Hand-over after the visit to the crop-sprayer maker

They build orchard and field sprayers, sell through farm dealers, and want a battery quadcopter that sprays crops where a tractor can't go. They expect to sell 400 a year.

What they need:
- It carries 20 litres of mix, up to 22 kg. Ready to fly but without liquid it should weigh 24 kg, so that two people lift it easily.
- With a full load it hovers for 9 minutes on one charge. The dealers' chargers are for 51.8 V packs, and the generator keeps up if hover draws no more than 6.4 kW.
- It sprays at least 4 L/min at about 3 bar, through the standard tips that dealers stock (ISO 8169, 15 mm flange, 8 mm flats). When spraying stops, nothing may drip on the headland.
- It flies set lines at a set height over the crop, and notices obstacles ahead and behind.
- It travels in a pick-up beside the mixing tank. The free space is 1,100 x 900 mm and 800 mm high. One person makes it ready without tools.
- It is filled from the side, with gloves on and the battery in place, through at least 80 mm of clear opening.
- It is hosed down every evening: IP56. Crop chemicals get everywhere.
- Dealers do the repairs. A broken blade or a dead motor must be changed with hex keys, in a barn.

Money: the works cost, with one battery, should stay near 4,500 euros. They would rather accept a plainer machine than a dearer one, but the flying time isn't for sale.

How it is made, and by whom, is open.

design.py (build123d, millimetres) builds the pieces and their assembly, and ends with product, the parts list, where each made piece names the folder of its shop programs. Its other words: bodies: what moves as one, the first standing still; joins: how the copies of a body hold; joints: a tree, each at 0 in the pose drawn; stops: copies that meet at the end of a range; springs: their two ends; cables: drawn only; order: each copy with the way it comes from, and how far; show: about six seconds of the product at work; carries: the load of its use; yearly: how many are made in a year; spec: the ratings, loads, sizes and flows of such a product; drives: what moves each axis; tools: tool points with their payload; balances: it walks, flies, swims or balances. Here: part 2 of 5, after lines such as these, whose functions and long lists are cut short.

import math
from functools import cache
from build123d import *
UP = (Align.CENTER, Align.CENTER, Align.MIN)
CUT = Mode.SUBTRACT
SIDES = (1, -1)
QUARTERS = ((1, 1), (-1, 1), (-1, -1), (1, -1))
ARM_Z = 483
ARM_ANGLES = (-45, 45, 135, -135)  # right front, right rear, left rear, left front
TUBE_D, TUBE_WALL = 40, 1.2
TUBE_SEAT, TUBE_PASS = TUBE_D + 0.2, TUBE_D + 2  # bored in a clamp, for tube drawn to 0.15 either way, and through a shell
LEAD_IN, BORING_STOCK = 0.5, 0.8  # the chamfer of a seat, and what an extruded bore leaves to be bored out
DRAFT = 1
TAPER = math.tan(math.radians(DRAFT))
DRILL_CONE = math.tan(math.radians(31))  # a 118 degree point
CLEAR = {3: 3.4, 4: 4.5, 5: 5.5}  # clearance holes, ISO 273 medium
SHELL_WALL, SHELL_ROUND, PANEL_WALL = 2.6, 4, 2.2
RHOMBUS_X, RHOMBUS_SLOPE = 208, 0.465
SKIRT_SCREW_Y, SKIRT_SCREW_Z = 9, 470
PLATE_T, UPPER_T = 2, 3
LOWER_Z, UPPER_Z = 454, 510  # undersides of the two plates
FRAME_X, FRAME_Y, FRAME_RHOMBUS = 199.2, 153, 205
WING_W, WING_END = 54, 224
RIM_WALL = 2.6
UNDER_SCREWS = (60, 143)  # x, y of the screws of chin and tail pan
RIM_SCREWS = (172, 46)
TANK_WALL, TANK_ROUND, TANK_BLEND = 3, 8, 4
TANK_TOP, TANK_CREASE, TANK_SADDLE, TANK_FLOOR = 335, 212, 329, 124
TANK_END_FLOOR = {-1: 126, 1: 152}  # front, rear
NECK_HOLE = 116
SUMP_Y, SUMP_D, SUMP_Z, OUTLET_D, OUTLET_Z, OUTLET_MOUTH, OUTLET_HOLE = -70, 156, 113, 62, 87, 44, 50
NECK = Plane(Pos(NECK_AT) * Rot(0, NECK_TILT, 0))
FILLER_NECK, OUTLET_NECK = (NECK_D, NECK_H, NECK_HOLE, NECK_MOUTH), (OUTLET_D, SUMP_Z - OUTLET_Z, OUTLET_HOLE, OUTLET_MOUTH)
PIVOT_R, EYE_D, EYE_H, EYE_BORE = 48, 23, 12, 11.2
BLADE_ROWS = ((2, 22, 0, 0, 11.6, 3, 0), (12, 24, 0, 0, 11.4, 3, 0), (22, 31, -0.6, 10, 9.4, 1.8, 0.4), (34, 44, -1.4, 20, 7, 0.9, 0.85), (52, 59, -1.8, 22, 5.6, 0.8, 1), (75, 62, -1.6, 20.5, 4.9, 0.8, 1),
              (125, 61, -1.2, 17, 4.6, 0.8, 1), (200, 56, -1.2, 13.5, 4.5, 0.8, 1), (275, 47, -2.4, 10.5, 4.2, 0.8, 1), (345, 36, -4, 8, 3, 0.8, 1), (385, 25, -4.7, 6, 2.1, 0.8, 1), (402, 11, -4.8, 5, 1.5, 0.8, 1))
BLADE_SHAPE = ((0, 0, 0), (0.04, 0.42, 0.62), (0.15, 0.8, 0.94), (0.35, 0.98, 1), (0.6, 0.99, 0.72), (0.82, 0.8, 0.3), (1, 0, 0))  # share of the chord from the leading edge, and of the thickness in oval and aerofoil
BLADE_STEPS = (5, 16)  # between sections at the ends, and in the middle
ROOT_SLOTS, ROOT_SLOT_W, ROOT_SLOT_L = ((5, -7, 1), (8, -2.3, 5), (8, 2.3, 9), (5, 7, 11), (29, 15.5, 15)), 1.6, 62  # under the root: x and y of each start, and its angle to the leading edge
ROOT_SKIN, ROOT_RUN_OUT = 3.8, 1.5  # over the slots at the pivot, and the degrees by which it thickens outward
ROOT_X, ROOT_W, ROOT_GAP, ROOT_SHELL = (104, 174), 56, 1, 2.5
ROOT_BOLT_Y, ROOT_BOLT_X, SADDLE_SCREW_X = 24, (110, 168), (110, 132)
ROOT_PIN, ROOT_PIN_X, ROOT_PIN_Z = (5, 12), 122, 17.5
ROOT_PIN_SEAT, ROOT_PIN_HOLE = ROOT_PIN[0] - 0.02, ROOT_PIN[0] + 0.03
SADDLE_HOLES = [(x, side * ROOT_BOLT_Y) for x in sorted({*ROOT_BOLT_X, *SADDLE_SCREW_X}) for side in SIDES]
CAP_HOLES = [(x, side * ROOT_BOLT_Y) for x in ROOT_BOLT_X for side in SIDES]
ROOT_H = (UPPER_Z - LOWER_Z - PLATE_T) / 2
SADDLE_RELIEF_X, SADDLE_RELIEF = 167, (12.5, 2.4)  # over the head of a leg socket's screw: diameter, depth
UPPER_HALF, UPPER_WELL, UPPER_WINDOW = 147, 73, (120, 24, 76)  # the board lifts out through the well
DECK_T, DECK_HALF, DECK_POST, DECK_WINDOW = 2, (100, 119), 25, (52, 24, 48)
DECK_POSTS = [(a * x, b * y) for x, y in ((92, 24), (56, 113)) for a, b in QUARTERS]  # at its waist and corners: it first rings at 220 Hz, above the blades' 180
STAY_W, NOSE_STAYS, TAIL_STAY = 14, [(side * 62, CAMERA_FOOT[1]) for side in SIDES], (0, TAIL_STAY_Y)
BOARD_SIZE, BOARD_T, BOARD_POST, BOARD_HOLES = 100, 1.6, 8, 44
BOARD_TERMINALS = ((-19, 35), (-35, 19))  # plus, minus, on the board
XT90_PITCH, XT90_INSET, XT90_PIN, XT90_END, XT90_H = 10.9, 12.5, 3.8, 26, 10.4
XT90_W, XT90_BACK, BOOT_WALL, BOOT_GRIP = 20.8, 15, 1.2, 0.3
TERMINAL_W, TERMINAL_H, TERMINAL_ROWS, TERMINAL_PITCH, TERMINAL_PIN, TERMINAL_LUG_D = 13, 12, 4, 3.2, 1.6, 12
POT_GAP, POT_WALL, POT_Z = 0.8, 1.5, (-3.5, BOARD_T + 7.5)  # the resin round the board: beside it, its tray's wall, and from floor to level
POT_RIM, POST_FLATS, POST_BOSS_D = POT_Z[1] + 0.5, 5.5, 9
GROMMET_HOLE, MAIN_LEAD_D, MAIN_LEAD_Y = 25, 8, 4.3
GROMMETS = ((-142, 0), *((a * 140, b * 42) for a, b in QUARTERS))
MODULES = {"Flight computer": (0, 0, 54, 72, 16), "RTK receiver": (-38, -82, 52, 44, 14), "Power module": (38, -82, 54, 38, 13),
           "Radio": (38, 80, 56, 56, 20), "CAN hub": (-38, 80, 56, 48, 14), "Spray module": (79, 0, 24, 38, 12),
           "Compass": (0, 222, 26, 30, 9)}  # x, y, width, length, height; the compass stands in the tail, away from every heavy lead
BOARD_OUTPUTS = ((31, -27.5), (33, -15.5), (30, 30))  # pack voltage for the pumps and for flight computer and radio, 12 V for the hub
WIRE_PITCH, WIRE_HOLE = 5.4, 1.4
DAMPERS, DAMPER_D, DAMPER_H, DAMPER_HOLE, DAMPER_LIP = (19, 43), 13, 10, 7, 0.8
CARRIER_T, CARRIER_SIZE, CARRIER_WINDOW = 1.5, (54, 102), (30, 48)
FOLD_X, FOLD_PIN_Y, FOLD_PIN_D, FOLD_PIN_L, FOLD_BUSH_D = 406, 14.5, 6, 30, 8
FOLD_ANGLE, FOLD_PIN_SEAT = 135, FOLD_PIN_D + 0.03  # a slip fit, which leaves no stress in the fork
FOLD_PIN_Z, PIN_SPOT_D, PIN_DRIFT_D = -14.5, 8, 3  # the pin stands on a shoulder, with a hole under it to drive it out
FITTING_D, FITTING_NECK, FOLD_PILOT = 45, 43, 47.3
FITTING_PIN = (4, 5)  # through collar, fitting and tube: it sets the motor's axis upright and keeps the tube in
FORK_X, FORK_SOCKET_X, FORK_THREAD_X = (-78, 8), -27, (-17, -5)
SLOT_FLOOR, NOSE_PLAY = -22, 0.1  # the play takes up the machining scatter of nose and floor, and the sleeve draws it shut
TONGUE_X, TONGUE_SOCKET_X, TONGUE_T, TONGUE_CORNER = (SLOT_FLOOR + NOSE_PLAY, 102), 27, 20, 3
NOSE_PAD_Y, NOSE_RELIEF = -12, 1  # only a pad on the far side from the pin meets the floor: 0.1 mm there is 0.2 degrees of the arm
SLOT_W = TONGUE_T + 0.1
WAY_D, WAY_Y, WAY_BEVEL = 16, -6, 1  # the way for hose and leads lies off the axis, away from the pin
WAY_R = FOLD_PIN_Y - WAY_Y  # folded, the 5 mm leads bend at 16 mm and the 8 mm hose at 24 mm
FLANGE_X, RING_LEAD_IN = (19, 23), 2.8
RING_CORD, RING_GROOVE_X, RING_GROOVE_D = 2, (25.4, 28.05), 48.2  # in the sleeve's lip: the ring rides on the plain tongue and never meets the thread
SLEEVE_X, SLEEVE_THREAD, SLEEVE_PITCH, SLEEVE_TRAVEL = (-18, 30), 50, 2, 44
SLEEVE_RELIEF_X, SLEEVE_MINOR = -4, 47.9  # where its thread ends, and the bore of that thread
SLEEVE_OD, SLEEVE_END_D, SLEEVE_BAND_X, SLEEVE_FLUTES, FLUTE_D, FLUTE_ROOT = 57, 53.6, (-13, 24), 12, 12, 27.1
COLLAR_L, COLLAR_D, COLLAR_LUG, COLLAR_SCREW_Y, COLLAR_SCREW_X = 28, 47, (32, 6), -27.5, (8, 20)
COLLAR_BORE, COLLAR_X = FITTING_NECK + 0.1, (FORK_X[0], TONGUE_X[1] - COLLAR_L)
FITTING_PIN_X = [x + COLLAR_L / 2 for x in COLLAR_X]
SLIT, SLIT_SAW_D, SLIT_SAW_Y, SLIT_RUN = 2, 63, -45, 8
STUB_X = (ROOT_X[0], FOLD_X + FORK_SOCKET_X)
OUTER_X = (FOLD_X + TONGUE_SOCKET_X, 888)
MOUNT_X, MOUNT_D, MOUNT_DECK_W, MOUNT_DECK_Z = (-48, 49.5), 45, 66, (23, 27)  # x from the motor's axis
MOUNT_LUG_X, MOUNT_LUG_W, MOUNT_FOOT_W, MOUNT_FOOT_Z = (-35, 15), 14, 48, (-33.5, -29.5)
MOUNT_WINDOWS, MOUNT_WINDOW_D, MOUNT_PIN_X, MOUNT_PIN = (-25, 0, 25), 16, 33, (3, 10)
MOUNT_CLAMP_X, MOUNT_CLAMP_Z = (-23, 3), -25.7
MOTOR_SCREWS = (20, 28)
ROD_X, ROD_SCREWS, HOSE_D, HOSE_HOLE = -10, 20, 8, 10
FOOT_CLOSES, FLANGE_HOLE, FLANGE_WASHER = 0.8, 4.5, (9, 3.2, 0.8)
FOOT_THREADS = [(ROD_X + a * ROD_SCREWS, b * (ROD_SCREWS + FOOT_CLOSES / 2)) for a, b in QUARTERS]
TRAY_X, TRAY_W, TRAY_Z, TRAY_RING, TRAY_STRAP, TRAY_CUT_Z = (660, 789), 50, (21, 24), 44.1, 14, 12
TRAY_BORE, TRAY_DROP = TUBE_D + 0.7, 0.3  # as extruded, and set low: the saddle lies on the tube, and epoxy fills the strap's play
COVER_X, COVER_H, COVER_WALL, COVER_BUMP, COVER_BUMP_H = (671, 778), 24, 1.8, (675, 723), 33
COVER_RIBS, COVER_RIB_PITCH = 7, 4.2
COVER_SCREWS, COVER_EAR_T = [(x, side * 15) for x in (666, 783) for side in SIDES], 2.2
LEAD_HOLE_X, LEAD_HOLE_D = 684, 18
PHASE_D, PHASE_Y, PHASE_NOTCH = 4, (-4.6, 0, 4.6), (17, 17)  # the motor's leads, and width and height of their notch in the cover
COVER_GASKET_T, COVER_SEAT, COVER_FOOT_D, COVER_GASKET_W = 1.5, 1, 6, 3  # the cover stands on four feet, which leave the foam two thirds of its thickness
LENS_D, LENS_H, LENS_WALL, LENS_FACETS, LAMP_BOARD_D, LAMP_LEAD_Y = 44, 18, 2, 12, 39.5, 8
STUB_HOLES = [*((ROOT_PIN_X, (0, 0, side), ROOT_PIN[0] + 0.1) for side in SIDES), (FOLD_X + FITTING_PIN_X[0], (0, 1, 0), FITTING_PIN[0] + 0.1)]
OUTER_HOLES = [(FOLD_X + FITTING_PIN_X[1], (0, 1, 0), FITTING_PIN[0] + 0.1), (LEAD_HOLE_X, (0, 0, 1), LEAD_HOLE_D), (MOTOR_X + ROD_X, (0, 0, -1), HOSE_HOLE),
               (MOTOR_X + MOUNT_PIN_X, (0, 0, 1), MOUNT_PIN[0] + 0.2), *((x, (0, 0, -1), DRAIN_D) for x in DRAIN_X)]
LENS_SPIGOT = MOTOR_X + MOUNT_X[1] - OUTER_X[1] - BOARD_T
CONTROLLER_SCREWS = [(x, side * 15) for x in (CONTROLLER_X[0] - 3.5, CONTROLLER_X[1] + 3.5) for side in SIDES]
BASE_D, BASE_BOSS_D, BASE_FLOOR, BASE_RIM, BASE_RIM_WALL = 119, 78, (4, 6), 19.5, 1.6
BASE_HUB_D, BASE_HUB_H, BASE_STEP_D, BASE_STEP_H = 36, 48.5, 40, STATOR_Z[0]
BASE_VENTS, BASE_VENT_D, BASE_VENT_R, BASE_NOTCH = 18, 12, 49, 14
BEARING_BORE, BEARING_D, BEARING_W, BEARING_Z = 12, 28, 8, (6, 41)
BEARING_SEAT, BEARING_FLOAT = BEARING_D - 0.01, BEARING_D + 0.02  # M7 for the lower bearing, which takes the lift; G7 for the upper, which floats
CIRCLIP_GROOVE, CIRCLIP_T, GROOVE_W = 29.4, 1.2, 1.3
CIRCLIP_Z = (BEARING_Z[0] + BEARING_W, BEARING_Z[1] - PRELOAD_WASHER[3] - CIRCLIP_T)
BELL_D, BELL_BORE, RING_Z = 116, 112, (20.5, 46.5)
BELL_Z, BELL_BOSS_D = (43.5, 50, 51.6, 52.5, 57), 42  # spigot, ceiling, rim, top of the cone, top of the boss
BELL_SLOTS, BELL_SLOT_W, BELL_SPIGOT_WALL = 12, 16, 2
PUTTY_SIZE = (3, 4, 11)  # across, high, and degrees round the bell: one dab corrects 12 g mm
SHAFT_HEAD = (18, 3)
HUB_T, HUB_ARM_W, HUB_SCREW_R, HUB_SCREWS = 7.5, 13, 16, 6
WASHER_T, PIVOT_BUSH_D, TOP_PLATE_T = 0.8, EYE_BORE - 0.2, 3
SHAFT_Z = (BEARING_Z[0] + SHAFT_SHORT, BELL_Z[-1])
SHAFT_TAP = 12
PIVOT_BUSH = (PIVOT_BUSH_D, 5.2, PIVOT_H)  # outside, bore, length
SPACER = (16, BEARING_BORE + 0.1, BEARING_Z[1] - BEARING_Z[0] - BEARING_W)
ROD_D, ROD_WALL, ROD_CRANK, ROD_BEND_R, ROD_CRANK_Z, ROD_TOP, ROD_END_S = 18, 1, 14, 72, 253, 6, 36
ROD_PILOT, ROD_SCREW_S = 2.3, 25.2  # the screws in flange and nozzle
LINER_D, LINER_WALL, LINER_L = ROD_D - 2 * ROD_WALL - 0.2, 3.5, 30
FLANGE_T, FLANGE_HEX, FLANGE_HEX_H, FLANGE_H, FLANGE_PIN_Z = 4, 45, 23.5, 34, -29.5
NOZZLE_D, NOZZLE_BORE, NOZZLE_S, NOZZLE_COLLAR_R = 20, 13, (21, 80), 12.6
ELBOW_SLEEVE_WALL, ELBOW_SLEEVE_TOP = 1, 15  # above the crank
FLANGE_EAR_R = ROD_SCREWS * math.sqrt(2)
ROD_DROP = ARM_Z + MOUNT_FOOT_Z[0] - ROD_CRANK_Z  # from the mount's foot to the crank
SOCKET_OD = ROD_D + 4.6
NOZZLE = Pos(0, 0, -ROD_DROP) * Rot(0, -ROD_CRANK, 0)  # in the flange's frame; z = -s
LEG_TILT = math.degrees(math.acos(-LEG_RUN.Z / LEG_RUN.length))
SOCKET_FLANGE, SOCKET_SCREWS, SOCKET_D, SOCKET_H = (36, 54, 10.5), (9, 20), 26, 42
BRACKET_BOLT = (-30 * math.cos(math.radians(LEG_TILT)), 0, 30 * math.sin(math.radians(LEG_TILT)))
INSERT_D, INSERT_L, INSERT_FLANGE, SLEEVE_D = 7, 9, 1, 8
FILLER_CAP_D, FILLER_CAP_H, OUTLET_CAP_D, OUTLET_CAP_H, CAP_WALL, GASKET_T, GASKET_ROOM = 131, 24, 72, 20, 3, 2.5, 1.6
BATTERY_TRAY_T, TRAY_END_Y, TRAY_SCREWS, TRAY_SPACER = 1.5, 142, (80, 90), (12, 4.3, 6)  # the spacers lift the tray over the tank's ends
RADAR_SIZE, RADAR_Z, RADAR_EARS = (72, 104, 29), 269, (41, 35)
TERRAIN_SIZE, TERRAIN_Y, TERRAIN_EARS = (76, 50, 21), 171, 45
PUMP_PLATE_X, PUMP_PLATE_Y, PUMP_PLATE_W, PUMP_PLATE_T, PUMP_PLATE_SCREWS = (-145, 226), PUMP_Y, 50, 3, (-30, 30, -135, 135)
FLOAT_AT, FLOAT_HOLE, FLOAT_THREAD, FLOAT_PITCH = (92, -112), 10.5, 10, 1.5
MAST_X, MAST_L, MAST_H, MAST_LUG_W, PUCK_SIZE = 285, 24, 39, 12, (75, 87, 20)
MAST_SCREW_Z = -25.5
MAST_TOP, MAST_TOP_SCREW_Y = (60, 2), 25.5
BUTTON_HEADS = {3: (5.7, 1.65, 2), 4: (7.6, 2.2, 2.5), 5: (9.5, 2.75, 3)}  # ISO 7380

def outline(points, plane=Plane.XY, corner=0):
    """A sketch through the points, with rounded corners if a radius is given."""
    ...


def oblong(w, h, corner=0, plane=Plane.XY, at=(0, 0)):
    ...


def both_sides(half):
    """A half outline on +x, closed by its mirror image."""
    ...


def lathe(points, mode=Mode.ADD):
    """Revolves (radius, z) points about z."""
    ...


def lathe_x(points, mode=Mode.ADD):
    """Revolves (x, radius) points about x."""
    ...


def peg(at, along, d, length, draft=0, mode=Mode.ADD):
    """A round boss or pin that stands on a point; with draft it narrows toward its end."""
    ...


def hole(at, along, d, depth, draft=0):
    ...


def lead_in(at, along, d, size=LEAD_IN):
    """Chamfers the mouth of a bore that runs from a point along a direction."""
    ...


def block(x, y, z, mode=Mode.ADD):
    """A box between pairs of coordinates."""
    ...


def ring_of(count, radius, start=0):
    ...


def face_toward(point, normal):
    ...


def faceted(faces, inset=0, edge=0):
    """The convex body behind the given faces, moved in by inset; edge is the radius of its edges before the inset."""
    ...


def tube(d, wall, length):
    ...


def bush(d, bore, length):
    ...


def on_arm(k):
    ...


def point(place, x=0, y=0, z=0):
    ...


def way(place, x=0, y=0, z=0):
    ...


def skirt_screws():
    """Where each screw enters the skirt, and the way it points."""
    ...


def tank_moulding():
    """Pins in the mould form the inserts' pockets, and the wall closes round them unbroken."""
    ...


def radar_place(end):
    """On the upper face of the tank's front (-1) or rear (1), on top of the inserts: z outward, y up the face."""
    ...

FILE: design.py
def tank_inserts():
    """Each threaded insert: z = 0 on the tank's skin, z outward."""
    under_floor = Rot(180, 0, 0)
    return {"tray": [Pos(a * TRAY_SCREWS[0], b * TRAY_SCREWS[1], TANK_SADDLE) for a, b in QUARTERS],
            "radar": [radar_place(end) * Pos(a * RADAR_EARS[0], b * RADAR_EARS[1], -INSERT_FLANGE) for end in SIDES for a, b in QUARTERS],
            "terrain": [Pos(a * TERRAIN_EARS, TERRAIN_Y, TANK_END_FLOOR[1]) * under_floor for a in SIDES],
            "pump plate": [Pos(x, PUMP_PLATE_Y, TANK_FLOOR) * under_floor for x in PUMP_PLATE_SCREWS]}


def lug_bolts():
    return [point(bracket_place(k), *BRACKET_BOLT)[:2] for k in range(4)]


def make_tank():
    with BuildPart() as tank:
        add(tank_moulding())
        hole(NECK.origin, -NECK.z_dir, NECK_HOLE, 5)
        hole((0, SUMP_Y, SUMP_Z), (0, 0, 1), OUTLET_HOLE, 5)
        hole((*FLOAT_AT, TANK_FLOOR - 1), (0, 0, 1), FLOAT_HOLE, 6)
    return tank.part


def neck_profile(d, high, hole_d, mouth):
    """A threaded neck that is spin-welded into a hole in the tank: outside and inside as (z, radius), with z = 0 on its rim."""
    r, spigot, end = d / 2, hole_d / 2 - 0.05, -high - TANK_WALL
    outside = [(0, r - 1.8), (-1.8, r), (2 - high, r), (2 - high, r + 1.4), (-high, r + 1.4), (-high, spigot), (end + 0.5, spigot), (end, spigot - 0.5)]
    bore = max(mouth / 2, spigot - 3)
    return outside, [(end, bore), *([(-CAP_WALL, bore), (-CAP_WALL, mouth / 2)] if bore > mouth / 2 else []), (0, mouth / 2)]


def neck(sizes):
    outside, inside = neck_profile(*sizes)
    with BuildPart() as piece:
        lathe([(r, z) for z, r in outside + inside])
    return piece.part


def make_filler_neck():
    return neck(FILLER_NECK)


def make_outlet_neck():
    return neck(OUTLET_NECK)


# ======================================================================== Blades
def blade_rows():
    """Closely spaced rows, on curves that pass through the given ones and never overshoot them."""
    rates = [[(v - u) / (b[0] - a[0]) for u, v in zip(a, b)] for a, b in zip(BLADE_ROWS, BLADE_ROWS[1:])]
    slopes = [rates[0], *([2 * p * q / (p + q) if p * q > 0 else 0 for p, q in zip(a, b)] for a, b in zip(rates, rates[1:])), rates[-1]]
    (near, far), root, tip = BLADE_STEPS, BLADE_ROWS[0][0], BLADE_ROWS[-1][0]
    stations = [root]
    while stations[-1] < tip:
        stations.append(stations[-1] + min(far, near + 0.1 * (stations[-1] - root), near + 0.2 * (tip - stations[-1])))
    rows = []
    for x in (root + (s - root) * (tip - root) / (stations[-1] - root) for s in stations):
        k = sum(row[0] < x for row in BLADE_ROWS[1:-1])
        h = BLADE_ROWS[k + 1][0] - BLADE_ROWS[k][0]
        t = (x - BLADE_ROWS[k][0]) / h
        rows.append([(1 + 2 * t) * (1 - t) ** 2 * a + t * (1 - t) ** 2 * h * p + t * t * (3 - 2 * t) * b + t * t * (t - 1) * h * q
                     for a, b, p, q in zip(BLADE_ROWS[k], BLADE_ROWS[k + 1], slopes[k], slopes[k + 1])])
    return rows


def blade_section(x, chord, z, pitch, thick, land, foil, hand):
    """A cambered section whose leading edge lies toward hand * y."""
    half, slope = chord / 2 * math.cos(math.radians(pitch)), math.tan(math.radians(pitch))
    camber = 0.03 * chord * foil
    surfaces = []
    for side in SIDES:
        points = []
        for s, oval, aerofoil in BLADE_SHAPE:
            y = half * (1 - 2 * s)
            points.append((x, hand * y, z + y * slope + 4 * camber * s * (1 - s) + side * (land + (thick - land) * (oval + foil * (aerofoil - oval))) / 2))
        surfaces.append(points)
    top, bottom = surfaces
    return Face(Wire([Edge.make_spline([Vector(p) for p in top], parameters=[0, 0.08, 0.2, 0.38, 0.61, 0.82, 1]), Edge.make_line(top[-1], bottom[-1]),
                      Edge.make_spline([Vector(p) for p in bottom], parameters=[0, 0.08, 0.2, 0.38, 0.61, 0.82, 1]), Edge.make_line(bottom[0], top[0])]))


@cache
def blade_wing(hand):
    with BuildPart() as wing:
        loft([blade_section(*row, hand) for row in blade_rows()])
    return wing.part


def root_slots(hand):
    """They core the root out into full-depth ribs along the pull, and run out to nothing, so that they leave no notch.
    They also take the putty by which a light blade is matched to its set: 13 g mm for each 0.15 g."""
    with BuildPart() as slots:
        with BuildSketch(Plane.XY.offset(-EYE_H)):
            with Locations(*(Pos(x, hand * y) * Rot(0, 0, hand * angle) * Pos(ROOT_SLOT_L / 2, 0) for x, y, angle in ROOT_SLOTS)):
                SlotOverall(ROOT_SLOT_L, ROOT_SLOT_W + 2 * EYE_H * TAPER)
        extrude(amount=2 * EYE_H, taper=DRAFT)
        add(Pos(0, 0, -ROOT_SKIN) * Rot(0, ROOT_RUN_OUT, 0) * blade_wing(hand), mode=Mode.INTERSECT)
    return slots.part


def blade(hand):
    r, lean = EYE_D / 2, EYE_H / 2 * TAPER
    with BuildPart() as piece:
        lathe([(0, -EYE_H / 2), (r - lean, -EYE_H / 2), (r, 0), (r - lean, EYE_H / 2), (0, EYE_H / 2)])
        add(blade_wing(hand))
        add(root_slots(hand), mode=CUT)
        hole((0, 0, -EYE_H / 2), (0, 0, 1), EYE_BORE, EYE_H)
    return piece.part


def make_blade_ccw():
    return blade(1)


def make_blade_cw():
    return blade(-1)


# ======================================================================== Centre frame
def frame_outline(z=0, inset=0):
    """The plan of lower plate and rim: the canopy's rhombus, cut off at both ends, with a wing under each arm."""
    flat = (FRAME_RHOMBUS - FRAME_X) / RHOMBUS_SLOPE
    half = [(FRAME_RHOMBUS - RHOMBUS_SLOPE * FRAME_Y, -FRAME_Y), (FRAME_X, -flat), (FRAME_X, flat), (FRAME_RHOMBUS - RHOMBUS_SLOPE * FRAME_Y, FRAME_Y)]
    with BuildSketch(Plane.XY.offset(z)) as plan:
        Polygon(*both_sides(half), align=None)
        for angle in ARM_ANGLES[:2]:
            Rectangle(2 * WING_END, WING_W, rotation=angle)
        if inset:
            offset(amount=-inset, kind=Kind.INTERSECTION)
        fillet(plan.vertices(), 2)
    return plan.sketch


def on_arms(xs, ys):
    return [point(on_arm(k), x, y)[:2] for k in range(4) for x in xs for y in ys]


def in_quarters(x, y):
    return [(a * x, b * y) for a, b in QUARTERS]


def socket_screws(k):
    """Where the screws of a leg socket go through the lower plate."""
    return [point(leg_place(k) * Rot(0, LEG_TILT, 0), x, y)[:2] for x, y in in_quarters(*SOCKET_SCREWS)]


def holes_at(points, d):
    with Locations(*points):
        Circle(d / 2, mode=CUT)


def root_pins():
    return on_arms([ROOT_PIN_X], [0])


def pinned_plate(blank, thickness):
    with BuildPart() as plate:
        extrude(blank, amount=thickness)
        for x, y in root_pins():
            hole((x, y, 0), (0, 0, 1), ROOT_PIN_HOLE, thickness)
    return plate.part


def lower_plate_blank():
    with BuildSketch() as plate:
        add(frame_outline())
        holes_at(on_arms(SADDLE_SCREW_X, (ROOT_BOLT_Y, -ROOT_BOLT_Y)), CLEAR[4])
        holes_at([p for k in range(4) for p in socket_screws(k)], CLEAR[4])
        holes_at(in_quarters(*UNDER_SCREWS) + in_quarters(*RIM_SCREWS), 3.9)
        holes_at(ring_of(4, BOARD_HOLES * math.sqrt(2)), CLEAR[3])
        holes_at(GROMMETS, GROMMET_HOLE)
    return plate.sketch


def make_lower_plate():
    return pinned_plate(lower_plate_blank(), PLATE_T)


def upper_plate_blank():
    corner = (ROOT_X[1] + 2) * math.sqrt(2) - UPPER_HALF
    with BuildSketch() as plate:
        add(outline(both_sides([(corner, -UPPER_HALF), (UPPER_HALF, -corner), (UPPER_HALF, corner), (corner, UPPER_HALF)]), corner=4))
        Circle(UPPER_WELL, mode=CUT)
        with PolarLocations(UPPER_WINDOW[0], 4):
            RectangleRounded(*UPPER_WINDOW[1:], 10, mode=CUT)
        holes_at(on_arms(ROOT_BOLT_X, (ROOT_BOLT_Y, -ROOT_BOLT_Y)), CLEAR[4])
        holes_at(DECK_POSTS, CLEAR[3])
    return plate.sketch


def make_upper_plate():
    return pinned_plate(upper_plate_blank(), UPPER_T)


def make_deck():
    x, y = DECK_HALF
    with BuildPart() as deck:
        with BuildSketch():
            add(outline(both_sides([(x - 30, -y), (x, -40), (x, 40), (x - 30, y)]), corner=6))
            # stays that carry the free ends of chin and tail pan
            for stay_x, stay_y in (*NOSE_STAYS, TAIL_STAY):
                with Locations((stay_x, stay_y / 2)):
                    SlotCenterToCenter(abs(stay_y), STAY_W, rotation=90)
            add(oblong(*MODULES["Compass"][2:4], 5, at=MODULES["Compass"][:2]))
            with PolarLocations(DECK_WINDOW[0], 2):
                RectangleRounded(*DECK_WINDOW[1:], 8, mode=CUT)  # leads from the well come up here
            holes_at(in_quarters(*DAMPERS), DAMPER_HOLE)
            holes_at([*DECK_POSTS, *NOSE_STAYS, TAIL_STAY], CLEAR[3])
        extrude(amount=DECK_T)
    return deck.part


def make_computer_plate():
    with BuildPart() as plate:
        with BuildSketch():
            RectangleRounded(*CARRIER_SIZE, 8)
            RectangleRounded(*CARRIER_WINDOW, 6, mode=CUT)
            holes_at(in_quarters(*DAMPERS), DAMPER_HOLE)
        extrude(amount=CARRIER_T)
    return plate.part


@cache
def rim_moulding():
    height = ARM_Z - LOWER_Z - PLATE_T
    lean = 0.6 * TAPER * height
    with BuildPart() as rim:
        loft([frame_outline(), frame_outline(height, lean)], ruled=True)
        loft([frame_outline(0, RIM_WALL), frame_outline(height, RIM_WALL - lean)], ruled=True, mode=CUT)
        for k in range(4):
            hole(point(Rot(0, 0, ARM_ANGLES[k]), WING_END - 6, 0, height), way(on_arm(k), x=1), TUBE_PASS, 8)
        # pads for the inserts of the canopy's screws, and bosses for the screws from below
        for side in SIDES:
            extrude(oblong(3.2, 2 * SKIRT_SCREW_Y + 9, 0, at=(side * (FRAME_X - 2.85), 0)), amount=height - 6, taper=0.6)
        for (x, y), (dx, dy) in [*((p, (0, 1)) for p in in_quarters(*UNDER_SCREWS)), *((p, (1, 0)) for p in in_quarters(*RIM_SCREWS))]:
            peg((x, y, 0), (0, 0, 1), 7.6, 12, DRAFT)
            reach = 9.8 if dx else 8.5
            extrude(oblong(reach if dx else 1.8, reach if dy else 1.8, 0, at=(x + math.copysign(dx * reach / 2, x), y + math.copysign(dy * reach / 2, y))), amount=10, taper=DRAFT)
            hole((x, y, 0), (0, 0, 1), 3, 12, 0.5)
    return rim.part


def rim_inserts():
    """The mouth of each insert, in the rim's own frame, and the way into the wall."""
    return [((x + SHELL_WALL * along[0] * 1.02, y, z - LOWER_Z - PLATE_T), along) for (x, y, z), along in skirt_screws()]


def make_frame_rim():
    with BuildPart() as rim:
        add(rim_moulding())
        for at, along in rim_inserts():
            hole(Vector(at) - Vector(along), along, 4, 7)
    return rim.part


def root_section():
    """The extruded section of both halves of a root clamp, lying under the tube: three legs and a shell."""
    with BuildSketch() as section:
        Circle(TUBE_D / 2 + ROOT_SHELL)
        with Locations((ROOT_BOLT_Y, 0), (0, 0), (-ROOT_BOLT_Y, 0)):
            Rectangle(ROOT_W - 2 * ROOT_BOLT_Y, 2 * ROOT_H)
        Circle(TUBE_D / 2 + 0.03, mode=CUT)
        split(bisect_by=Plane.XZ.offset(ROOT_GAP / 2))
        fillet(section.vertices().filter_by(lambda v: -15 < v.Y < -5), 3)
    return section.sketch


def along_x(section, x0, x1):
    """Extrudes a (y, z) section between two stations."""
    extrude(Plane.YZ.offset(x0) * section, amount=x1 - x0, dir=(1, 0, 0))


def root_half(holes):
    with BuildPart() as half:
        along_x(root_section(), *ROOT_X)
        for x, y, d in [*holes, (ROOT_PIN_X, 0, ROOT_PIN_SEAT)]:
            hole((x, y, -ROOT_H), (0, 0, 1), d, ROOT_H)
        lead_in((ROOT_PIN_X, 0, -ROOT_H), (0, 0, 1), ROOT_PIN_SEAT, 0.3)
    return half.part


def make_root_saddle():
    d, depth = SADDLE_RELIEF
    with BuildPart() as saddle:
        add(root_half([(x, y, 4) for x, y in SADDLE_HOLES]))
        hole((SADDLE_RELIEF_X, 0, -ROOT_H), (0, 0, 1), d, depth)
        with Locations((SADDLE_RELIEF_X, 0, depth - ROOT_H)):
            Cone(d / 2, 0, DRILL_CONE * d / 2, align=UP, mode=CUT)
    return saddle.part


def make_root_cap():
    return root_half([(x, y, CLEAR[4]) for x, y in CAP_HOLES])


def make_distribution_board():
    with BuildPart() as board:
        with BuildSketch():
            RectangleRounded(BOARD_SIZE, BOARD_SIZE, 5)
            holes_at(in_quarters(BOARD_HOLES, BOARD_HOLES), 3.2)
            with PolarLocations(BOARD_SIZE / 2 - XT90_INSET, 4), GridLocations(1, XT90_PITCH, 1, 2):
                Circle(XT90_PIN / 2, mode=CUT)
            with Locations(*BOARD_TERMINALS), GridLocations(TERMINAL_PITCH, TERMINAL_PITCH, TERMINAL_ROWS, TERMINAL_ROWS):
                Circle(TERMINAL_PIN / 2, mode=CUT)
            for at, poles in zip(BOARD_OUTPUTS, ((1, 3), (2, 1), (2, 1))):
                with Locations(at), GridLocations(WIRE_PITCH, WIRE_PITCH, *poles):
                    Circle(WIRE_HOLE / 2, mode=CUT)
        extrude(amount=BOARD_T)
    return board.part


def pot_body(wall, top):
    """The room for the resin up to a height, or with a wall the tray's outside."""
    side, floor = BOARD_SIZE + 2 * (POT_GAP + wall), POT_Z[0] - wall
    with BuildPart() as body:
        extrude(oblong(side, side, 5 + POT_GAP + wall, Plane.XY.offset(floor)), amount=top - floor, taper=-DRAFT)
    return body.part


def make_potting_tray():
    """In the board's frame. It holds the resin, and stands on the board's four posts"""
    floor = POT_Z[0]
    with BuildPart() as tray:
        add(pot_body(POT_WALL, POT_RIM))
        add(pot_body(0, POT_RIM + 1), mode=CUT)
        for x, y in in_quarters(BOARD_HOLES, BOARD_HOLES):
            peg((x, y, floor), (0, 0, 1), POST_BOSS_D, -floor, DRAFT)
            peg((x, y, floor), (0, 0, -1), POST_BOSS_D, BOARD_POST + floor, DRAFT)
        with BuildSketch(), Locations(*in_quarters(BOARD_HOLES, BOARD_HOLES)):
            RegularPolygon(POST_FLATS / 2 + 0.18, 6, major_radius=False, rotation=30)
        extrude(amount=-BOARD_POST, taper=DRAFT, mode=CUT)
        with BuildSketch(Plane.XY.offset(BOARD_T)), PolarLocations(BOARD_SIZE / 2, 4):
            Rectangle(10, XT90_W + 0.2)
        extrude(amount=XT90_H, taper=-DRAFT, mode=CUT)
    return tray.part


def make_potting():
    """Covers both faces of the board, its joints and the pins of sockets and terminals; the room of the small parts is not drawn"""
    floor, level = POT_Z
    with BuildPart() as resin:
        add(pot_body(0, level))
        extrude(oblong(BOARD_SIZE, BOARD_SIZE, 5), amount=BOARD_T, dir=(0, 0, 1), mode=CUT)
        for x, y in in_quarters(BOARD_HOLES, BOARD_HOLES):
            hole((x, y, floor), (0, 0, 1), POST_BOSS_D, -floor, DRAFT)
            hole((x, y, BOARD_T), (0, 0, 1), *BUTTON_HEADS[3][:2])
        with PolarLocations(BOARD_SIZE / 2, 4), Locations((0, 0, BOARD_T)):
            Box(2 * XT90_BACK, XT90_W, XT90_H, align=UP, mode=CUT)
        with Locations(*((x, y, BOARD_T) for x, y in BOARD_TERMINALS)):
            Box(TERMINAL_W, TERMINAL_W, TERMINAL_H, align=UP, mode=CUT)
    return resin.part


# ======================================================================== Arms
def arm_tube(x0, x1, holes):
    with BuildPart() as piece:
        add(tube(TUBE_D, TUBE_WALL, x1 - x0).moved(Plane.YZ.offset(x0).location))
        for x, outward, d in holes:
            hole((x, 0, 0), outward, d, TUBE_D)
    return piece.part


def make_stub():
    return arm_tube(*STUB_X, STUB_HOLES)


def make_outer_tube():
    return arm_tube(*OUTER_X, OUTER_HOLES)

def fork_profile():
    """Outside and inside, as (x, radius) from the socket's mouth to the nose."""
    (x0, x1), (t0, t1), r, seat, crest = FORK_X, FORK_THREAD_X, FITTING_D / 2, TUBE_SEAT / 2, SLEEVE_THREAD / 2
    outside = [(x0, FITTING_NECK / 2 - 0.3), (x0 + 0.3, FITTING_NECK / 2), (x0 + COLLAR_L, FITTING_NECK / 2), (x0 + COLLAR_L, r), (t0, r), (t0, crest - 1), (t0 + 1, crest),
               (t1 - crest + FOLD_PILOT / 2, crest), (t1, FOLD_PILOT / 2), (x1 - 1, FOLD_PILOT / 2), (x1, FOLD_PILOT / 2 - 1)]
    return outside, [(x0, seat + LEAD_IN), (x0 + LEAD_IN, seat), (FORK_SOCKET_X, seat), (FORK_SOCKET_X, 0), (x1, 0)]


def tongue_profile():
    (x0, x1), (f0, f1), r, seat = TONGUE_X, FLANGE_X, FITTING_D / 2, TUBE_SEAT / 2
    outside = [(x0, r - 0.5), (x0 + 0.5, r), (f0, r), (f0, FOLD_PILOT / 2), (f1, FOLD_PILOT / 2), (f1, r), (x1 - COLLAR_L - RING_LEAD_IN, r), (x1 - COLLAR_L, FITTING_NECK / 2),
               (x1 - 0.3, FITTING_NECK / 2), (x1, FITTING_NECK / 2 - 0.3)]
    return outside, [(x0, 0), (TONGUE_SOCKET_X, 0), (TONGUE_SOCKET_X, seat), (x1 - LEAD_IN, seat), (x1, seat + LEAD_IN)]


def slit_run(mouth, inward):
    """Where the middle of the slitting saw starts and stops."""
    return [(mouth - inward * SLIT_SAW_D / 2, SLIT_SAW_Y), (mouth + inward * SLIT_RUN, SLIT_SAW_Y)]


def saw_slit(mouth, inward):
    a, b = slit_run(mouth, inward)
    with BuildSketch() as slit, Locations(((a[0] + b[0]) / 2, a[1])):
        SlotCenterToCenter(abs(b[0] - a[0]), SLIT_SAW_D)
    extrude(slit.sketch, amount=SLIT / 2, both=True, mode=CUT)


def make_fold_fork():
    outside, inside = fork_profile()
    nose, floor, flank, top = FORK_X[1], SLOT_FLOOR, SLOT_W / 2, FOLD_PIN_Z + FOLD_PIN_L
    with BuildPart() as fork:
        lathe_x([*outside, *reversed(inside)])
        slot = [(floor, flank), (nose - LEAD_IN, flank), (nose + 1, flank + LEAD_IN + 1)]
        extrude(outline([*slot, *((x, -z) for x, z in reversed(slot))], Plane.XZ), amount=30, both=True, mode=CUT)
        hole((FORK_SOCKET_X, WAY_Y, 0), (1, 0, 0), WAY_D, floor - FORK_SOCKET_X)
        for x, inward in ((FORK_SOCKET_X, 1), (floor, -1)):
            lead_in((x, WAY_Y, 0), (inward, 0, 0), WAY_D, WAY_BEVEL)
        # the pin goes in from a spot face down to a shoulder; the locked sleeve covers it
        hole((0, FOLD_PIN_Y, top), (0, 0, 1), PIN_SPOT_D, 10)
        hole((0, FOLD_PIN_Y, top), (0, 0, -1), FOLD_PIN_SEAT, FOLD_PIN_L)
        hole((0, FOLD_PIN_Y, top), (0, 0, -1), FOLD_PIN_D - 0.3, FOLD_PIN_L + 0.5)
        hole((0, FOLD_PIN_Y, top), (0, 0, -1), PIN_DRIFT_D, 2 * FOLD_PIN_L)
        lead_in((0, FOLD_PIN_Y, top), (0, 0, -1), FOLD_PIN_SEAT, 0.3)
        hole((FITTING_PIN_X[0], 0, 0), (0, 1, 0), FITTING_PIN[0], FITTING_D)
        saw_slit(FORK_X[0], 1)
    return fork.part


def cable_way():
    """A bore that runs on round the pin as a sheave's groove, and is open toward the nose"""
    r, drum, x0, x1 = WAY_D / 2, WAY_R - WAY_D / 2, TONGUE_X[0] - WAY_D, TONGUE_SOCKET_X + 1
    with BuildPart() as way_through:
        with BuildSketch():
            with BuildLine():
                sheave = CenterArc((0, FOLD_PIN_Y), drum, 90, 180)
                Polyline(sheave @ 1, (x1, WAY_Y + r), (x1, WAY_Y - r), (x0, WAY_Y - r), (x0, FITTING_D), (0, FITTING_D), sheave @ 0)
            make_face()
        extrude(amount=r, both=True)
        along_walls = way_through.edges().filter_by(Plane.XY).filter_by(lambda e: x0 + 1 < e.center().X < x1 - 1 and e.center().Y < FOLD_PIN_Y + 1)
        fillet(along_walls, r - 0.1)
    return way_through.part


def make_fold_tongue():
    outside, inside = tongue_profile()
    x0, r = TONGUE_X[0], FITTING_D / 2
    with BuildPart() as tongue:
        lathe_x([*outside, *reversed(inside)])
        for side in SIDES:
            block((x0, FLANGE_X[0]), (-30, 30), (side * TONGUE_T / 2, side * 30), CUT)
        # the nose is relieved but for its pad, and the corner on the folding side is stepped back further, so that both swing clear of the slot's floor
        block((x0, x0 + NOSE_RELIEF), (NOSE_PAD_Y, r + 1), (-15, 15), CUT)
        block((x0, x0 + TONGUE_CORNER), (FOLD_PIN_Y - 0.5, r + 1), (-15, 15), CUT)
        hole((0, FOLD_PIN_Y, -15), (0, 0, 1), FOLD_BUSH_D, 30)
        lead_in((0, FOLD_PIN_Y, TONGUE_T / 2), (0, 0, -1), FOLD_BUSH_D, 0.3)
        add(cable_way(), mode=CUT)
        for x, inward in ((x0, 1), (TONGUE_SOCKET_X, -1)):
            lead_in((x, WAY_Y, 0), (inward, 0, 0), WAY_D, WAY_BEVEL)
        hole((FITTING_PIN_X[1], 0, 0), (0, 1, 0), FITTING_PIN[0], FITTING_D)
        saw_slit(TONGUE_X[1], -1)
    return tongue.part


def sleeve_profile():
    (x0, x1), (b0, b1), end, band = SLEEVE_X, SLEEVE_BAND_X, SLEEVE_END_D / 2, SLEEVE_OD / 2
    plain, lip, thread = FOLD_PILOT / 2 + 0.05, FITTING_D / 2 + 0.05, SLEEVE_THREAD / 2
    outside = [(x0, end - 0.5), (x0 + 0.5, end), (b0 - 2, end), (b0, band), (b1, band), (b1 + 2, end), (x1 - 2, end), (x1, end - 2)]
    inside = [(x0, thread), (SLEEVE_RELIEF_X, thread), (SLEEVE_RELIEF_X, thread + 0.2), (0, thread + 0.2), (0, SLEEVE_MINOR / 2), (1, plain), (FLANGE_X[1], plain), (FLANGE_X[1], lip), (x1, lip)]
    return outside, inside


def make_lock_sleeve():
    outside, inside = sleeve_profile()
    with BuildPart() as sleeve:
        lathe_x([*outside, *reversed(inside)])
        hole((RING_GROOVE_X[0], 0, 0), (1, 0, 0), RING_GROOVE_D, RING_GROOVE_X[1] - RING_GROOVE_X[0])
        for y, z in ring_of(SLEEVE_FLUTES, FLUTE_ROOT + FLUTE_D / 2):
            hole((SLEEVE_X[0], y, z), (1, 0, 0), FLUTE_D, SLEEVE_X[1] - SLEEVE_X[0])
    return sleeve.part


def collar_section(bore=COLLAR_BORE):
    reach, half = COLLAR_LUG
    with BuildSketch() as section:
        Circle(COLLAR_D / 2)
        with Locations((-reach / 2, 0)):
            RectangleRounded(reach, 2 * half, 1.5)
        Circle(bore / 2, mode=CUT)
    return section.sketch


def make_clamp_collar():
    with BuildPart() as collar:
        along_x(collar_section(), 0, COLLAR_L)
        for x, inward in ((0, 1), (COLLAR_L, -1)):
            lead_in((x, 0, 0), (inward, 0, 0), COLLAR_BORE)
        hole((COLLAR_L / 2, 0, 0), (0, 1, 0), FITTING_PIN[0], COLLAR_D)
        block((0, COLLAR_L), (-COLLAR_LUG[0], 0), (-SLIT / 2, SLIT / 2), CUT)
        for x in COLLAR_SCREW_X:
            hole((x, COLLAR_SCREW_Y, 0), (0, 0, 1), CLEAR[4], 10)
            hole((x, COLLAR_SCREW_Y, 0), (0, 0, -1), 4, 10)
    return collar.part


def mount_section(bore=TUBE_SEAT):
    with BuildSketch() as section:
        Circle(MOUNT_D / 2)
        add(oblong(MOUNT_DECK_W, MOUNT_DECK_Z[1] - MOUNT_DECK_Z[0], 1, at=(0, sum(MOUNT_DECK_Z) / 2)))
        add(oblong(20, 10, at=(0, MOUNT_DECK_Z[0] - 4)))
        add(oblong(MOUNT_LUG_W, 14, at=(0, MOUNT_FOOT_Z[0] + 7)))
        add(oblong(MOUNT_FOOT_W, MOUNT_FOOT_Z[1] - MOUNT_FOOT_Z[0], 1, at=(0, sum(MOUNT_FOOT_Z) / 2)))
        Circle(bore / 2, mode=CUT)
    return section.sketch


def make_motor_mount():
    with BuildPart() as mount:
        along_x(mount_section(), *MOUNT_X)
        lead_in((MOUNT_X[0], 0, 0), (1, 0, 0), TUBE_SEAT)
        block(MOUNT_X, (-SLIT / 2, SLIT / 2), (MOUNT_FOOT_Z[0], 0), CUT)
        # lugs and foot stay only where the drop rod hangs
        for ends in zip(MOUNT_X, MOUNT_LUG_X):
            block(ends, (-30, 30), (MOUNT_FOOT_Z[0], -MOUNT_D / 2), CUT)
        for x in MOUNT_WINDOWS:
            hole((x, -30, 0), (0, 1, 0), MOUNT_WINDOW_D, 60)
        for x in MOUNT_CLAMP_X:
            hole((x, 0, MOUNT_CLAMP_Z), (0, -1, 0), CLEAR[4], MOUNT_LUG_W / 2)
            hole((x, 0, MOUNT_CLAMP_Z), (0, 1, 0), 4, MOUNT_LUG_W / 2)
        for x, y in in_quarters(*MOTOR_SCREWS):
            hole((x, y, MOUNT_DECK_Z[0]), (0, 0, 1), CLEAR[4], 5)
        for x, y in FOOT_THREADS:
            hole((x, y, MOUNT_FOOT_Z[0]), (0, 0, 1), 3, 4)
        hole((ROD_X, 0, 0), (0, 0, -1), HOSE_HOLE, 40)
        hole((MOUNT_PIN_X, 0, 0), (0, 0, 1), MOUNT_PIN[0], 30)
    return mount.part


def tray_section():
    with BuildSketch() as section:
        with Locations((0, -TRAY_DROP)):
            Circle(TRAY_RING / 2)
        add(oblong(TRAY_W, TRAY_Z[1] - TRAY_Z[0], at=(0, sum(TRAY_Z) / 2)))
        add(oblong(20, 4, at=(0, TRAY_Z[0] - 1)))
        for side in SIDES:
            add(oblong(1.6, TRAY_Z[1] - TRAY_CUT_Z - 1, at=(side * (TRAY_W / 2 - 0.8), (TRAY_Z[1] + TRAY_CUT_Z + 1) / 2)))
        with Locations((0, -TRAY_DROP)):
            Circle(TRAY_BORE / 2, mode=CUT)
    return section.sketch


def make_controller_tray():
    """The controller's heat sink: a saddle with two fins, and a strap round the tube at its inner end."""
    with BuildPart() as tray:
        along_x(tray_section(), *TRAY_X)
        block((TRAY_X[0] + TRAY_STRAP, TRAY_X[1]), (-30, 30), (-30, TRAY_CUT_Z), CUT)
        hole((LEAD_HOLE_X, 0, TRAY_Z[1]), (0, 0, -1), LEAD_HOLE_D, 10)
        for x, y in COVER_SCREWS + CONTROLLER_SCREWS:
            hole((x, y, TRAY_Z[0]), (0, 0, 1), 3, 3)
    return tray.part


def cover_body(inset=0):
    """The controller cover as a solid, z = 0 on its gasket: a box with a bump over the bend of the leads."""
    (x0, x1), (b0, b1), y = COVER_X, COVER_BUMP, TRAY_W / 2
    box = [face_toward((x0, 0, 0), (-1, 0, 0.03)), face_toward((x1, 0, 0), (1, 0, 0.03)), face_toward((0, 0, COVER_H), (0, 0, 1)), face_toward((0, 0, -12), (0, 0, -1))]
    box += [face_toward((0, side * y, 0), (0, side, 0.05)) for side in SIDES] + [face_toward((0, side * (y - 1), COVER_H - 6), (0, side, 0.6)) for side in SIDES]
    bump = [face_toward((b0, 0, COVER_H), (-1, 0, 0.3)), face_toward((b1, 0, COVER_H), (1, 0, 0.6)), face_toward((0, 0, COVER_BUMP_H), (0, 0, 1)), face_toward((0, 0, COVER_H - 5), (0, 0, -1))]
    bump += [face_toward((0, side * (y - 6.5), COVER_H), (0, side, 0.25)) for side in SIDES]
    with BuildPart() as body:
        add(faceted(box, inset, 2.5))
        add(faceted(bump, inset, 2.5))
    return body.part


def notch_section(x, floor, grow=0):
    half, top = PHASE_NOTCH[0] / 2 + grow, PHASE_NOTCH[1] + grow
    return outline(both_sides([(half + (top - floor) * TAPER, floor), (half, top)]), Plane.YZ.offset(x))


def cover_notch():
    """Where the three phase leads leave for the motor."""
    with BuildPart() as notch:
        extrude(notch_section(COVER_X[1] - 1, -2), amount=2.5, both=True)
    return notch.part


def cover_rib():
    end = COVER_BUMP[1]
    return faceted([face_toward((end + 1.2, 0, COVER_H), (1, 0, 0.6)), face_toward((end - 2, 0, COVER_H), (-1, 0, -0.6)), face_toward((end - 5, 0, COVER_BUMP_H - 1), (0.2, 0, 1)),
                    face_toward((0, 0, COVER_H - 1), (0, 0, -1)), *(face_toward((0, side * 0.9, COVER_H), (0, side, 0.04)) for side in SIDES)])


def make_controller_cover():
    with BuildPart() as cover:
        add(cover_body())
        for x, y in COVER_SCREWS:
            extrude(oblong(13, 9, 3, at=(x + math.copysign(1.5, sum(COVER_X) / 2 - x), y)), amount=COVER_EAR_T)
        # ribs down the end of the bump
        with GridLocations(1, COVER_RIB_PITCH, 1, COVER_RIBS):
            add(cover_rib())
        add(cover_body(COVER_WALL), mode=CUT)
        add(cover_notch(), mode=CUT)
        split(bisect_by=Plane.XY)
        for x, y in COVER_SCREWS:
            peg((x, y, 0), (0, 0, -1), COVER_FOOT_D, COVER_SEAT, DRAFT)
            hole((x, y, -COVER_SEAT), (0, 0, 1), CLEAR[3], COVER_SEAT + COVER_EAR_T)
    return cover.part


def make_cover_gasket():
    """A frame under the cover's wall, located by its feet; around its own middle."""
    middle = sum(COVER_X) / 2
    with BuildPart() as gasket:
        with BuildSketch():
            RectangleRounded(2 * (middle - TRAY_X[0]), TRAY_W, 3)
            RectangleRounded(COVER_X[1] - COVER_X[0] - 4, TRAY_W - 2 * COVER_GASKET_W, 1.5, mode=CUT)
            holes_at([(x - middle, y) for x, y in COVER_SCREWS], COVER_FOOT_D)
        extrude(amount=COVER_GASKET_T)
    return gasket.part


def lens_dome(inset=0):
    """A cut-glass dome along z, from the end of the mount."""
    with BuildPart() as dome:
        for z, r in ((0, LENS_D / 2), (7, LENS_D / 2 - 0.6), (13.5, 17), (LENS_H, 9.5)):
            with BuildSketch(Plane.XY.offset(z - inset * z / LENS_H)):
                RegularPolygon(r - inset * (1.8 - 1.1 * z / LENS_H), LENS_FACETS, rotation=180 / LENS_FACETS)
        loft(ruled=True)
    return dome.part


def make_lamp_lens():
    with BuildPart() as lens:
        add(lens_dome())
        peg((0, 0, 0), (0, 0, -1), TUBE_D, LENS_SPIGOT, DRAFT)
        add(lens_dome(LENS_WALL), mode=CUT)
        hole((0, 0, -LENS_SPIGOT), (0, 0, 1), TUBE_D - 3, LENS_SPIGOT, DRAFT)
    return lens.part


def make_lamp_board():
    with BuildPart() as board:
        Cylinder(LAMP_BOARD_D / 2, BOARD_T, align=UP)
    return board.part


def mast_section(bore=TUBE_SEAT):
    with BuildSketch() as section:
        Circle(TUBE_D / 2 + 2)
        add(oblong(40, MAST_H, 0, at=(0, MAST_H / 2)))
        add(oblong(*MAST_TOP, at=(0, MAST_H - MAST_TOP[1] / 2)))
        add(oblong(MAST_LUG_W, 30, 1.5, at=(0, -15)))
        add(oblong(36, MAST_H - 26, 2, at=(0, MAST_H / 2 + 11)), mode=CUT)
        Circle(bore / 2, mode=CUT)
    return section.sketch


def make_antenna_mast():
    with BuildPart() as mast:
        along_x(mast_section(), -MAST_L / 2, MAST_L / 2)
        lead_in((MAST_L / 2, 0, 0), (-1, 0, 0), TUBE_SEAT)
        block((-MAST_L, MAST_L), (-SLIT / 2, SLIT / 2), (-TUBE_D, 0), CUT)
        hole((0, 0, MAST_SCREW_Z), (0, -1, 0), CLEAR[3], MAST_LUG_W / 2)
        hole((0, 0, MAST_SCREW_Z), (0, 1, 0), 3, MAST_LUG_W / 2)
        for side in SIDES:
            hole((0, side * MAST_TOP_SCREW_Y, MAST_H), (0, 0, -1), CLEAR[3], MAST_TOP[1])
    return mast.part


# ======================================================================== Motor and rotor
def circlip_grooves():
    """The lower edge of each groove. A circlip bears on the flank away from its bearing; a wave washer between the upper ones takes up all play."""
    return CIRCLIP_Z[0] + CIRCLIP_T - GROOVE_W, CIRCLIP_Z[1]


def base_vents():
    return ring_of(BASE_VENTS, BASE_VENT_R, 180 / BASE_VENTS)


def make_motor_base():
    r, bore = BASE_D / 2, BEARING_SEAT / 2
    with BuildPart() as base:
        lathe([(bore + 0.5, 0), (BASE_BOSS_D / 2, 0), (BASE_BOSS_D / 2, BASE_FLOOR[0]), (r - 1, BASE_FLOOR[0]), (r, BASE_FLOOR[0] + 1), (r, BASE_RIM), (r - BASE_RIM_WALL, BASE_RIM),
               (r - BASE_RIM_WALL, BASE_FLOOR[1]), (BASE_STEP_D / 2, BASE_FLOOR[1]), (BASE_STEP_D / 2, BASE_STEP_H), (BASE_HUB_D / 2, BASE_STEP_H), (BASE_HUB_D / 2, BASE_HUB_H - 0.5),
               (BASE_HUB_D / 2 - 0.5, BASE_HUB_H), (bore + 0.5, BASE_HUB_H), (bore, BASE_HUB_H - 0.5), (bore, 0.5)])
        hole((0, 0, CIRCLIP_Z[1]), (0, 0, 1), BEARING_FLOAT, BASE_HUB_H)
        for z in circlip_grooves():
            hole((0, 0, z), (0, 0, 1), CIRCLIP_GROOVE, GROOVE_W)
        for x, y in base_vents():
            hole((x, y, 0), (0, 0, 1), BASE_VENT_D, 8)
        for x, y in in_quarters(*MOTOR_SCREWS):
            hole((x, y, 0), (0, 0, 1), 4, 8)
        block((-r - 1, -r + 6), (-BASE_NOTCH / 2, BASE_NOTCH / 2), (BASE_FLOOR[1], BASE_RIM), CUT)  # for the phase leads
    return base.part


def bell_profile():
    """Outside from the spigot's end to the boss, and inside, as (radius, z)."""
    spigot, ceiling, rim, cone, top = BELL_Z
    r, seat, bore = BELL_D / 2, BELL_BORE / 2 - 0.02, BEARING_BORE / 2 - 0.015
    outside = [(seat - 0.4, spigot), (seat, spigot + 0.4), (seat, RING_Z[1]), (r, RING_Z[1]), (r, rim - 0.5), (r - 0.5, rim), (BELL_BOSS_D / 2 + 3, cone), (BELL_BOSS_D / 2, cone + 2), (BELL_BOSS_D / 2, top)]
    return outside, [(seat - BELL_SPIGOT_WALL, spigot), (seat - BELL_SPIGOT_WALL, ceiling), (bore, ceiling), (bore, top)]


def make_motor_bell():
    outside, inside = bell_profile()
    with BuildPart() as bell:
        lathe([*outside, *reversed(inside)])
        with BuildSketch(Plane.XY.offset(BELL_Z[0])), PolarLocations(BELL_D / 2, BELL_SLOTS):
            Rectangle(14, BELL_SLOT_W)  # cooling air leaves here
        extrude(amount=BELL_Z[1] - BELL_Z[0], mode=CUT)
        for x, y in ring_of(HUB_SCREWS, HUB_SCREW_R):
            hole((x, y, BELL_Z[1]), (0, 0, 1), 3, 8)
    return bell.part


def make_balancing_putty():
    """In the corner behind a post between two cooling slots, where the spin presses it home. The balancer says on which of the twelve posts, and how much; one dab is drawn"""
    (r, ceiling), (across, high, degrees) = bell_profile()[1][1], PUTTY_SIZE
    with BuildPart() as dab:
        revolve(outline([(r, ceiling), (r - across, ceiling), (r - across, ceiling - high / 2), (r - across / 3, ceiling - high), (r, ceiling - high)], Plane.XZ), Axis.Z, degrees)
    return dab.part


def shaft_profile():
    (z0, z1), r, (head, high) = SHAFT_Z, BEARING_BORE / 2, SHAFT_HEAD
    return [(r - 0.5, z0), (r, z0 + 0.5), (r, z1), (head / 2 - 0.015, z1), (head / 2 - 0.015, z1 + high - 0.5), (head / 2 - 0.515, z1 + high)]


def make_motor_shaft():
    profile = shaft_profile()
    with BuildPart() as shaft:
        lathe([(0, profile[0][1]), *profile, (0, profile[-1][1])])
        hole((0, 0, SHAFT_Z[0]), (0, 0, 1), 5, SHAFT_TAP)
        hole((0, 0, SHAFT_Z[0]), (0, 0, 1), 4.2, SHAFT_TAP + 4)
    return shaft.part


def make_bearing_spacer():
    """The shaft's screw clamps bell, shim and both inner rings solid through it, so that the balls take none of that load."""
    return bush(*SPACER)


def three_arms(centre, arm, end):
    with BuildSketch() as star:
        Circle(centre / 2)
        with PolarLocations(PIVOT_R / 2, 3):
            Rectangle(PIVOT_R, arm)
        with PolarLocations(PIVOT_R, 3):
            Circle(end / 2)
        fillet(star.vertices().filter_by(lambda v: 1 < abs(min(abs(Vector(v).dot(Vector(-y, x))) for x, y in ring_of(3, 1))) <= arm / 2 + 0.01), 6)
    return star.sketch


def hub_outline():
    return three_arms(BELL_BOSS_D, HUB_ARM_W, EYE_D)


def make_rotor_hub():
    with BuildPart() as hub:
        with BuildSketch():
            add(hub_outline())
            Circle(SHAFT_HEAD[0] / 2, mode=CUT)
            holes_at(ring_of(HUB_SCREWS, HUB_SCREW_R), CLEAR[3])
            holes_at(ring_of(3, PIVOT_R), 5)
        extrude(amount=HUB_T)
    return hub.part


def make_top_plate():
    with BuildPart() as plate:
        with BuildSketch():
            add(three_arms(20, 11, EYE_D - 2))
            Circle(3, mode=CUT)
            with PolarLocations(PIVOT_R / 2, 3):
                SlotOverall(28, 4, mode=CUT)
            holes_at(ring_of(3, PIVOT_R), 5.3)
        extrude(amount=TOP_PLATE_T)
    return plate.part


def make_pivot_bush():
    """The bolt clamps it solid; the wave washer alone sets the blade's friction."""
    return bush(*PIVOT_BUSH)


def make_friction_washer():
    return bush(EYE_D - 2, EYE_BORE, WASHER_T)


# ======================================================================== Drop rods and nozzles
@cache
def flange_moulding():
    with BuildPart() as flange:
        with BuildSketch():
            Circle(FLANGE_HEX / 2 + 0.5)
            for turn in (0, 90):
                SlotCenterToCenter(2 * FLANGE_EAR_R, 12, rotation=turn)
        extrude(amount=-FLANGE_T, taper=2)
        with BuildSketch():
            RegularPolygon(FLANGE_HEX / 2, 6, rotation=30)
        extrude(amount=-FLANGE_HEX_H, taper=DRAFT)
        with BuildSketch():
            RegularPolygon(FLANGE_HEX / 2 - 2.6, 6, rotation=30)
        extrude(amount=2.4 - FLANGE_HEX_H, taper=DRAFT, mode=CUT)
        lathe([(HOSE_HOLE / 2, 2.4 - ROD_TOP), (SOCKET_OD / 2 - 0.4, 2.4 - ROD_TOP), (SOCKET_OD / 2, 1 - FLANGE_HEX_H), (SOCKET_OD / 2 - 0.3, -FLANGE_H), (HOSE_HOLE / 2, -FLANGE_H)])
        hole((0, 0, -FLANGE_H), (0, 0, 1), ROD_D + 0.6, FLANGE_H - ROD_TOP, 0.5)
        for x, y in ring_of(4, FLANGE_EAR_R):
            hole((x, y, 0), (0, 0, -1), FLANGE_HOLE, FLANGE_T)
    return flange.part


def make_rod_flange():
    with BuildPart() as flange:
        add(flange_moulding())
        hole((-15, 0, FLANGE_PIN_Z), (1, 0, 0), 3, 30)
    return flange.part


def make_drop_rod():
    with BuildPart() as rod:
        with BuildLine():
            FilletPolyline((0, 0, -ROD_TOP), (0, 0, -ROD_DROP), point(NOZZLE, z=-ROD_END_S), radius=ROD_BEND_R)
        with BuildSketch(Plane.XY.offset(-ROD_TOP)):
            Circle(ROD_D / 2)
            Circle(ROD_D / 2 - ROD_WALL, mode=CUT)
        sweep()
        hole((-15, 0, FLANGE_PIN_Z), (1, 0, 0), ROD_PILOT, 30)
        hole(point(NOZZLE, -15, 0, -ROD_SCREW_S), way(NOZZLE, x=1), ROD_PILOT, 30)
    return rod.part


def make_elbow_sleeve():
    top = ELBOW_SLEEVE_TOP - ROD_DROP
    with BuildPart() as sleeve:
        with BuildLine():
            FilletPolyline((0, 0, top), (0, 0, -ROD_DROP), point(NOZZLE, z=-NOZZLE_S[0]), radius=ROD_BEND_R)
        with BuildSketch(Plane.XY.offset(top)):
            Circle(ROD_D / 2 + ELBOW_SLEEVE_WALL)
            Circle(ROD_D / 2 + 0.02, mode=CUT)
        sweep()
    return sleeve.part


def make_rod_liner():
    """Takes the points of the flange's screws, and keeps the hose off them; in the flange's frame."""
    with BuildPart() as liner:
        add(Pos(0, 0, -ROD_TOP - LINER_L) * tube(LINER_D, LINER_WALL, LINER_L))
        hole((-15, 0, FLANGE_PIN_Z), (1, 0, 0), ROD_PILOT, 30)
    return liner.part
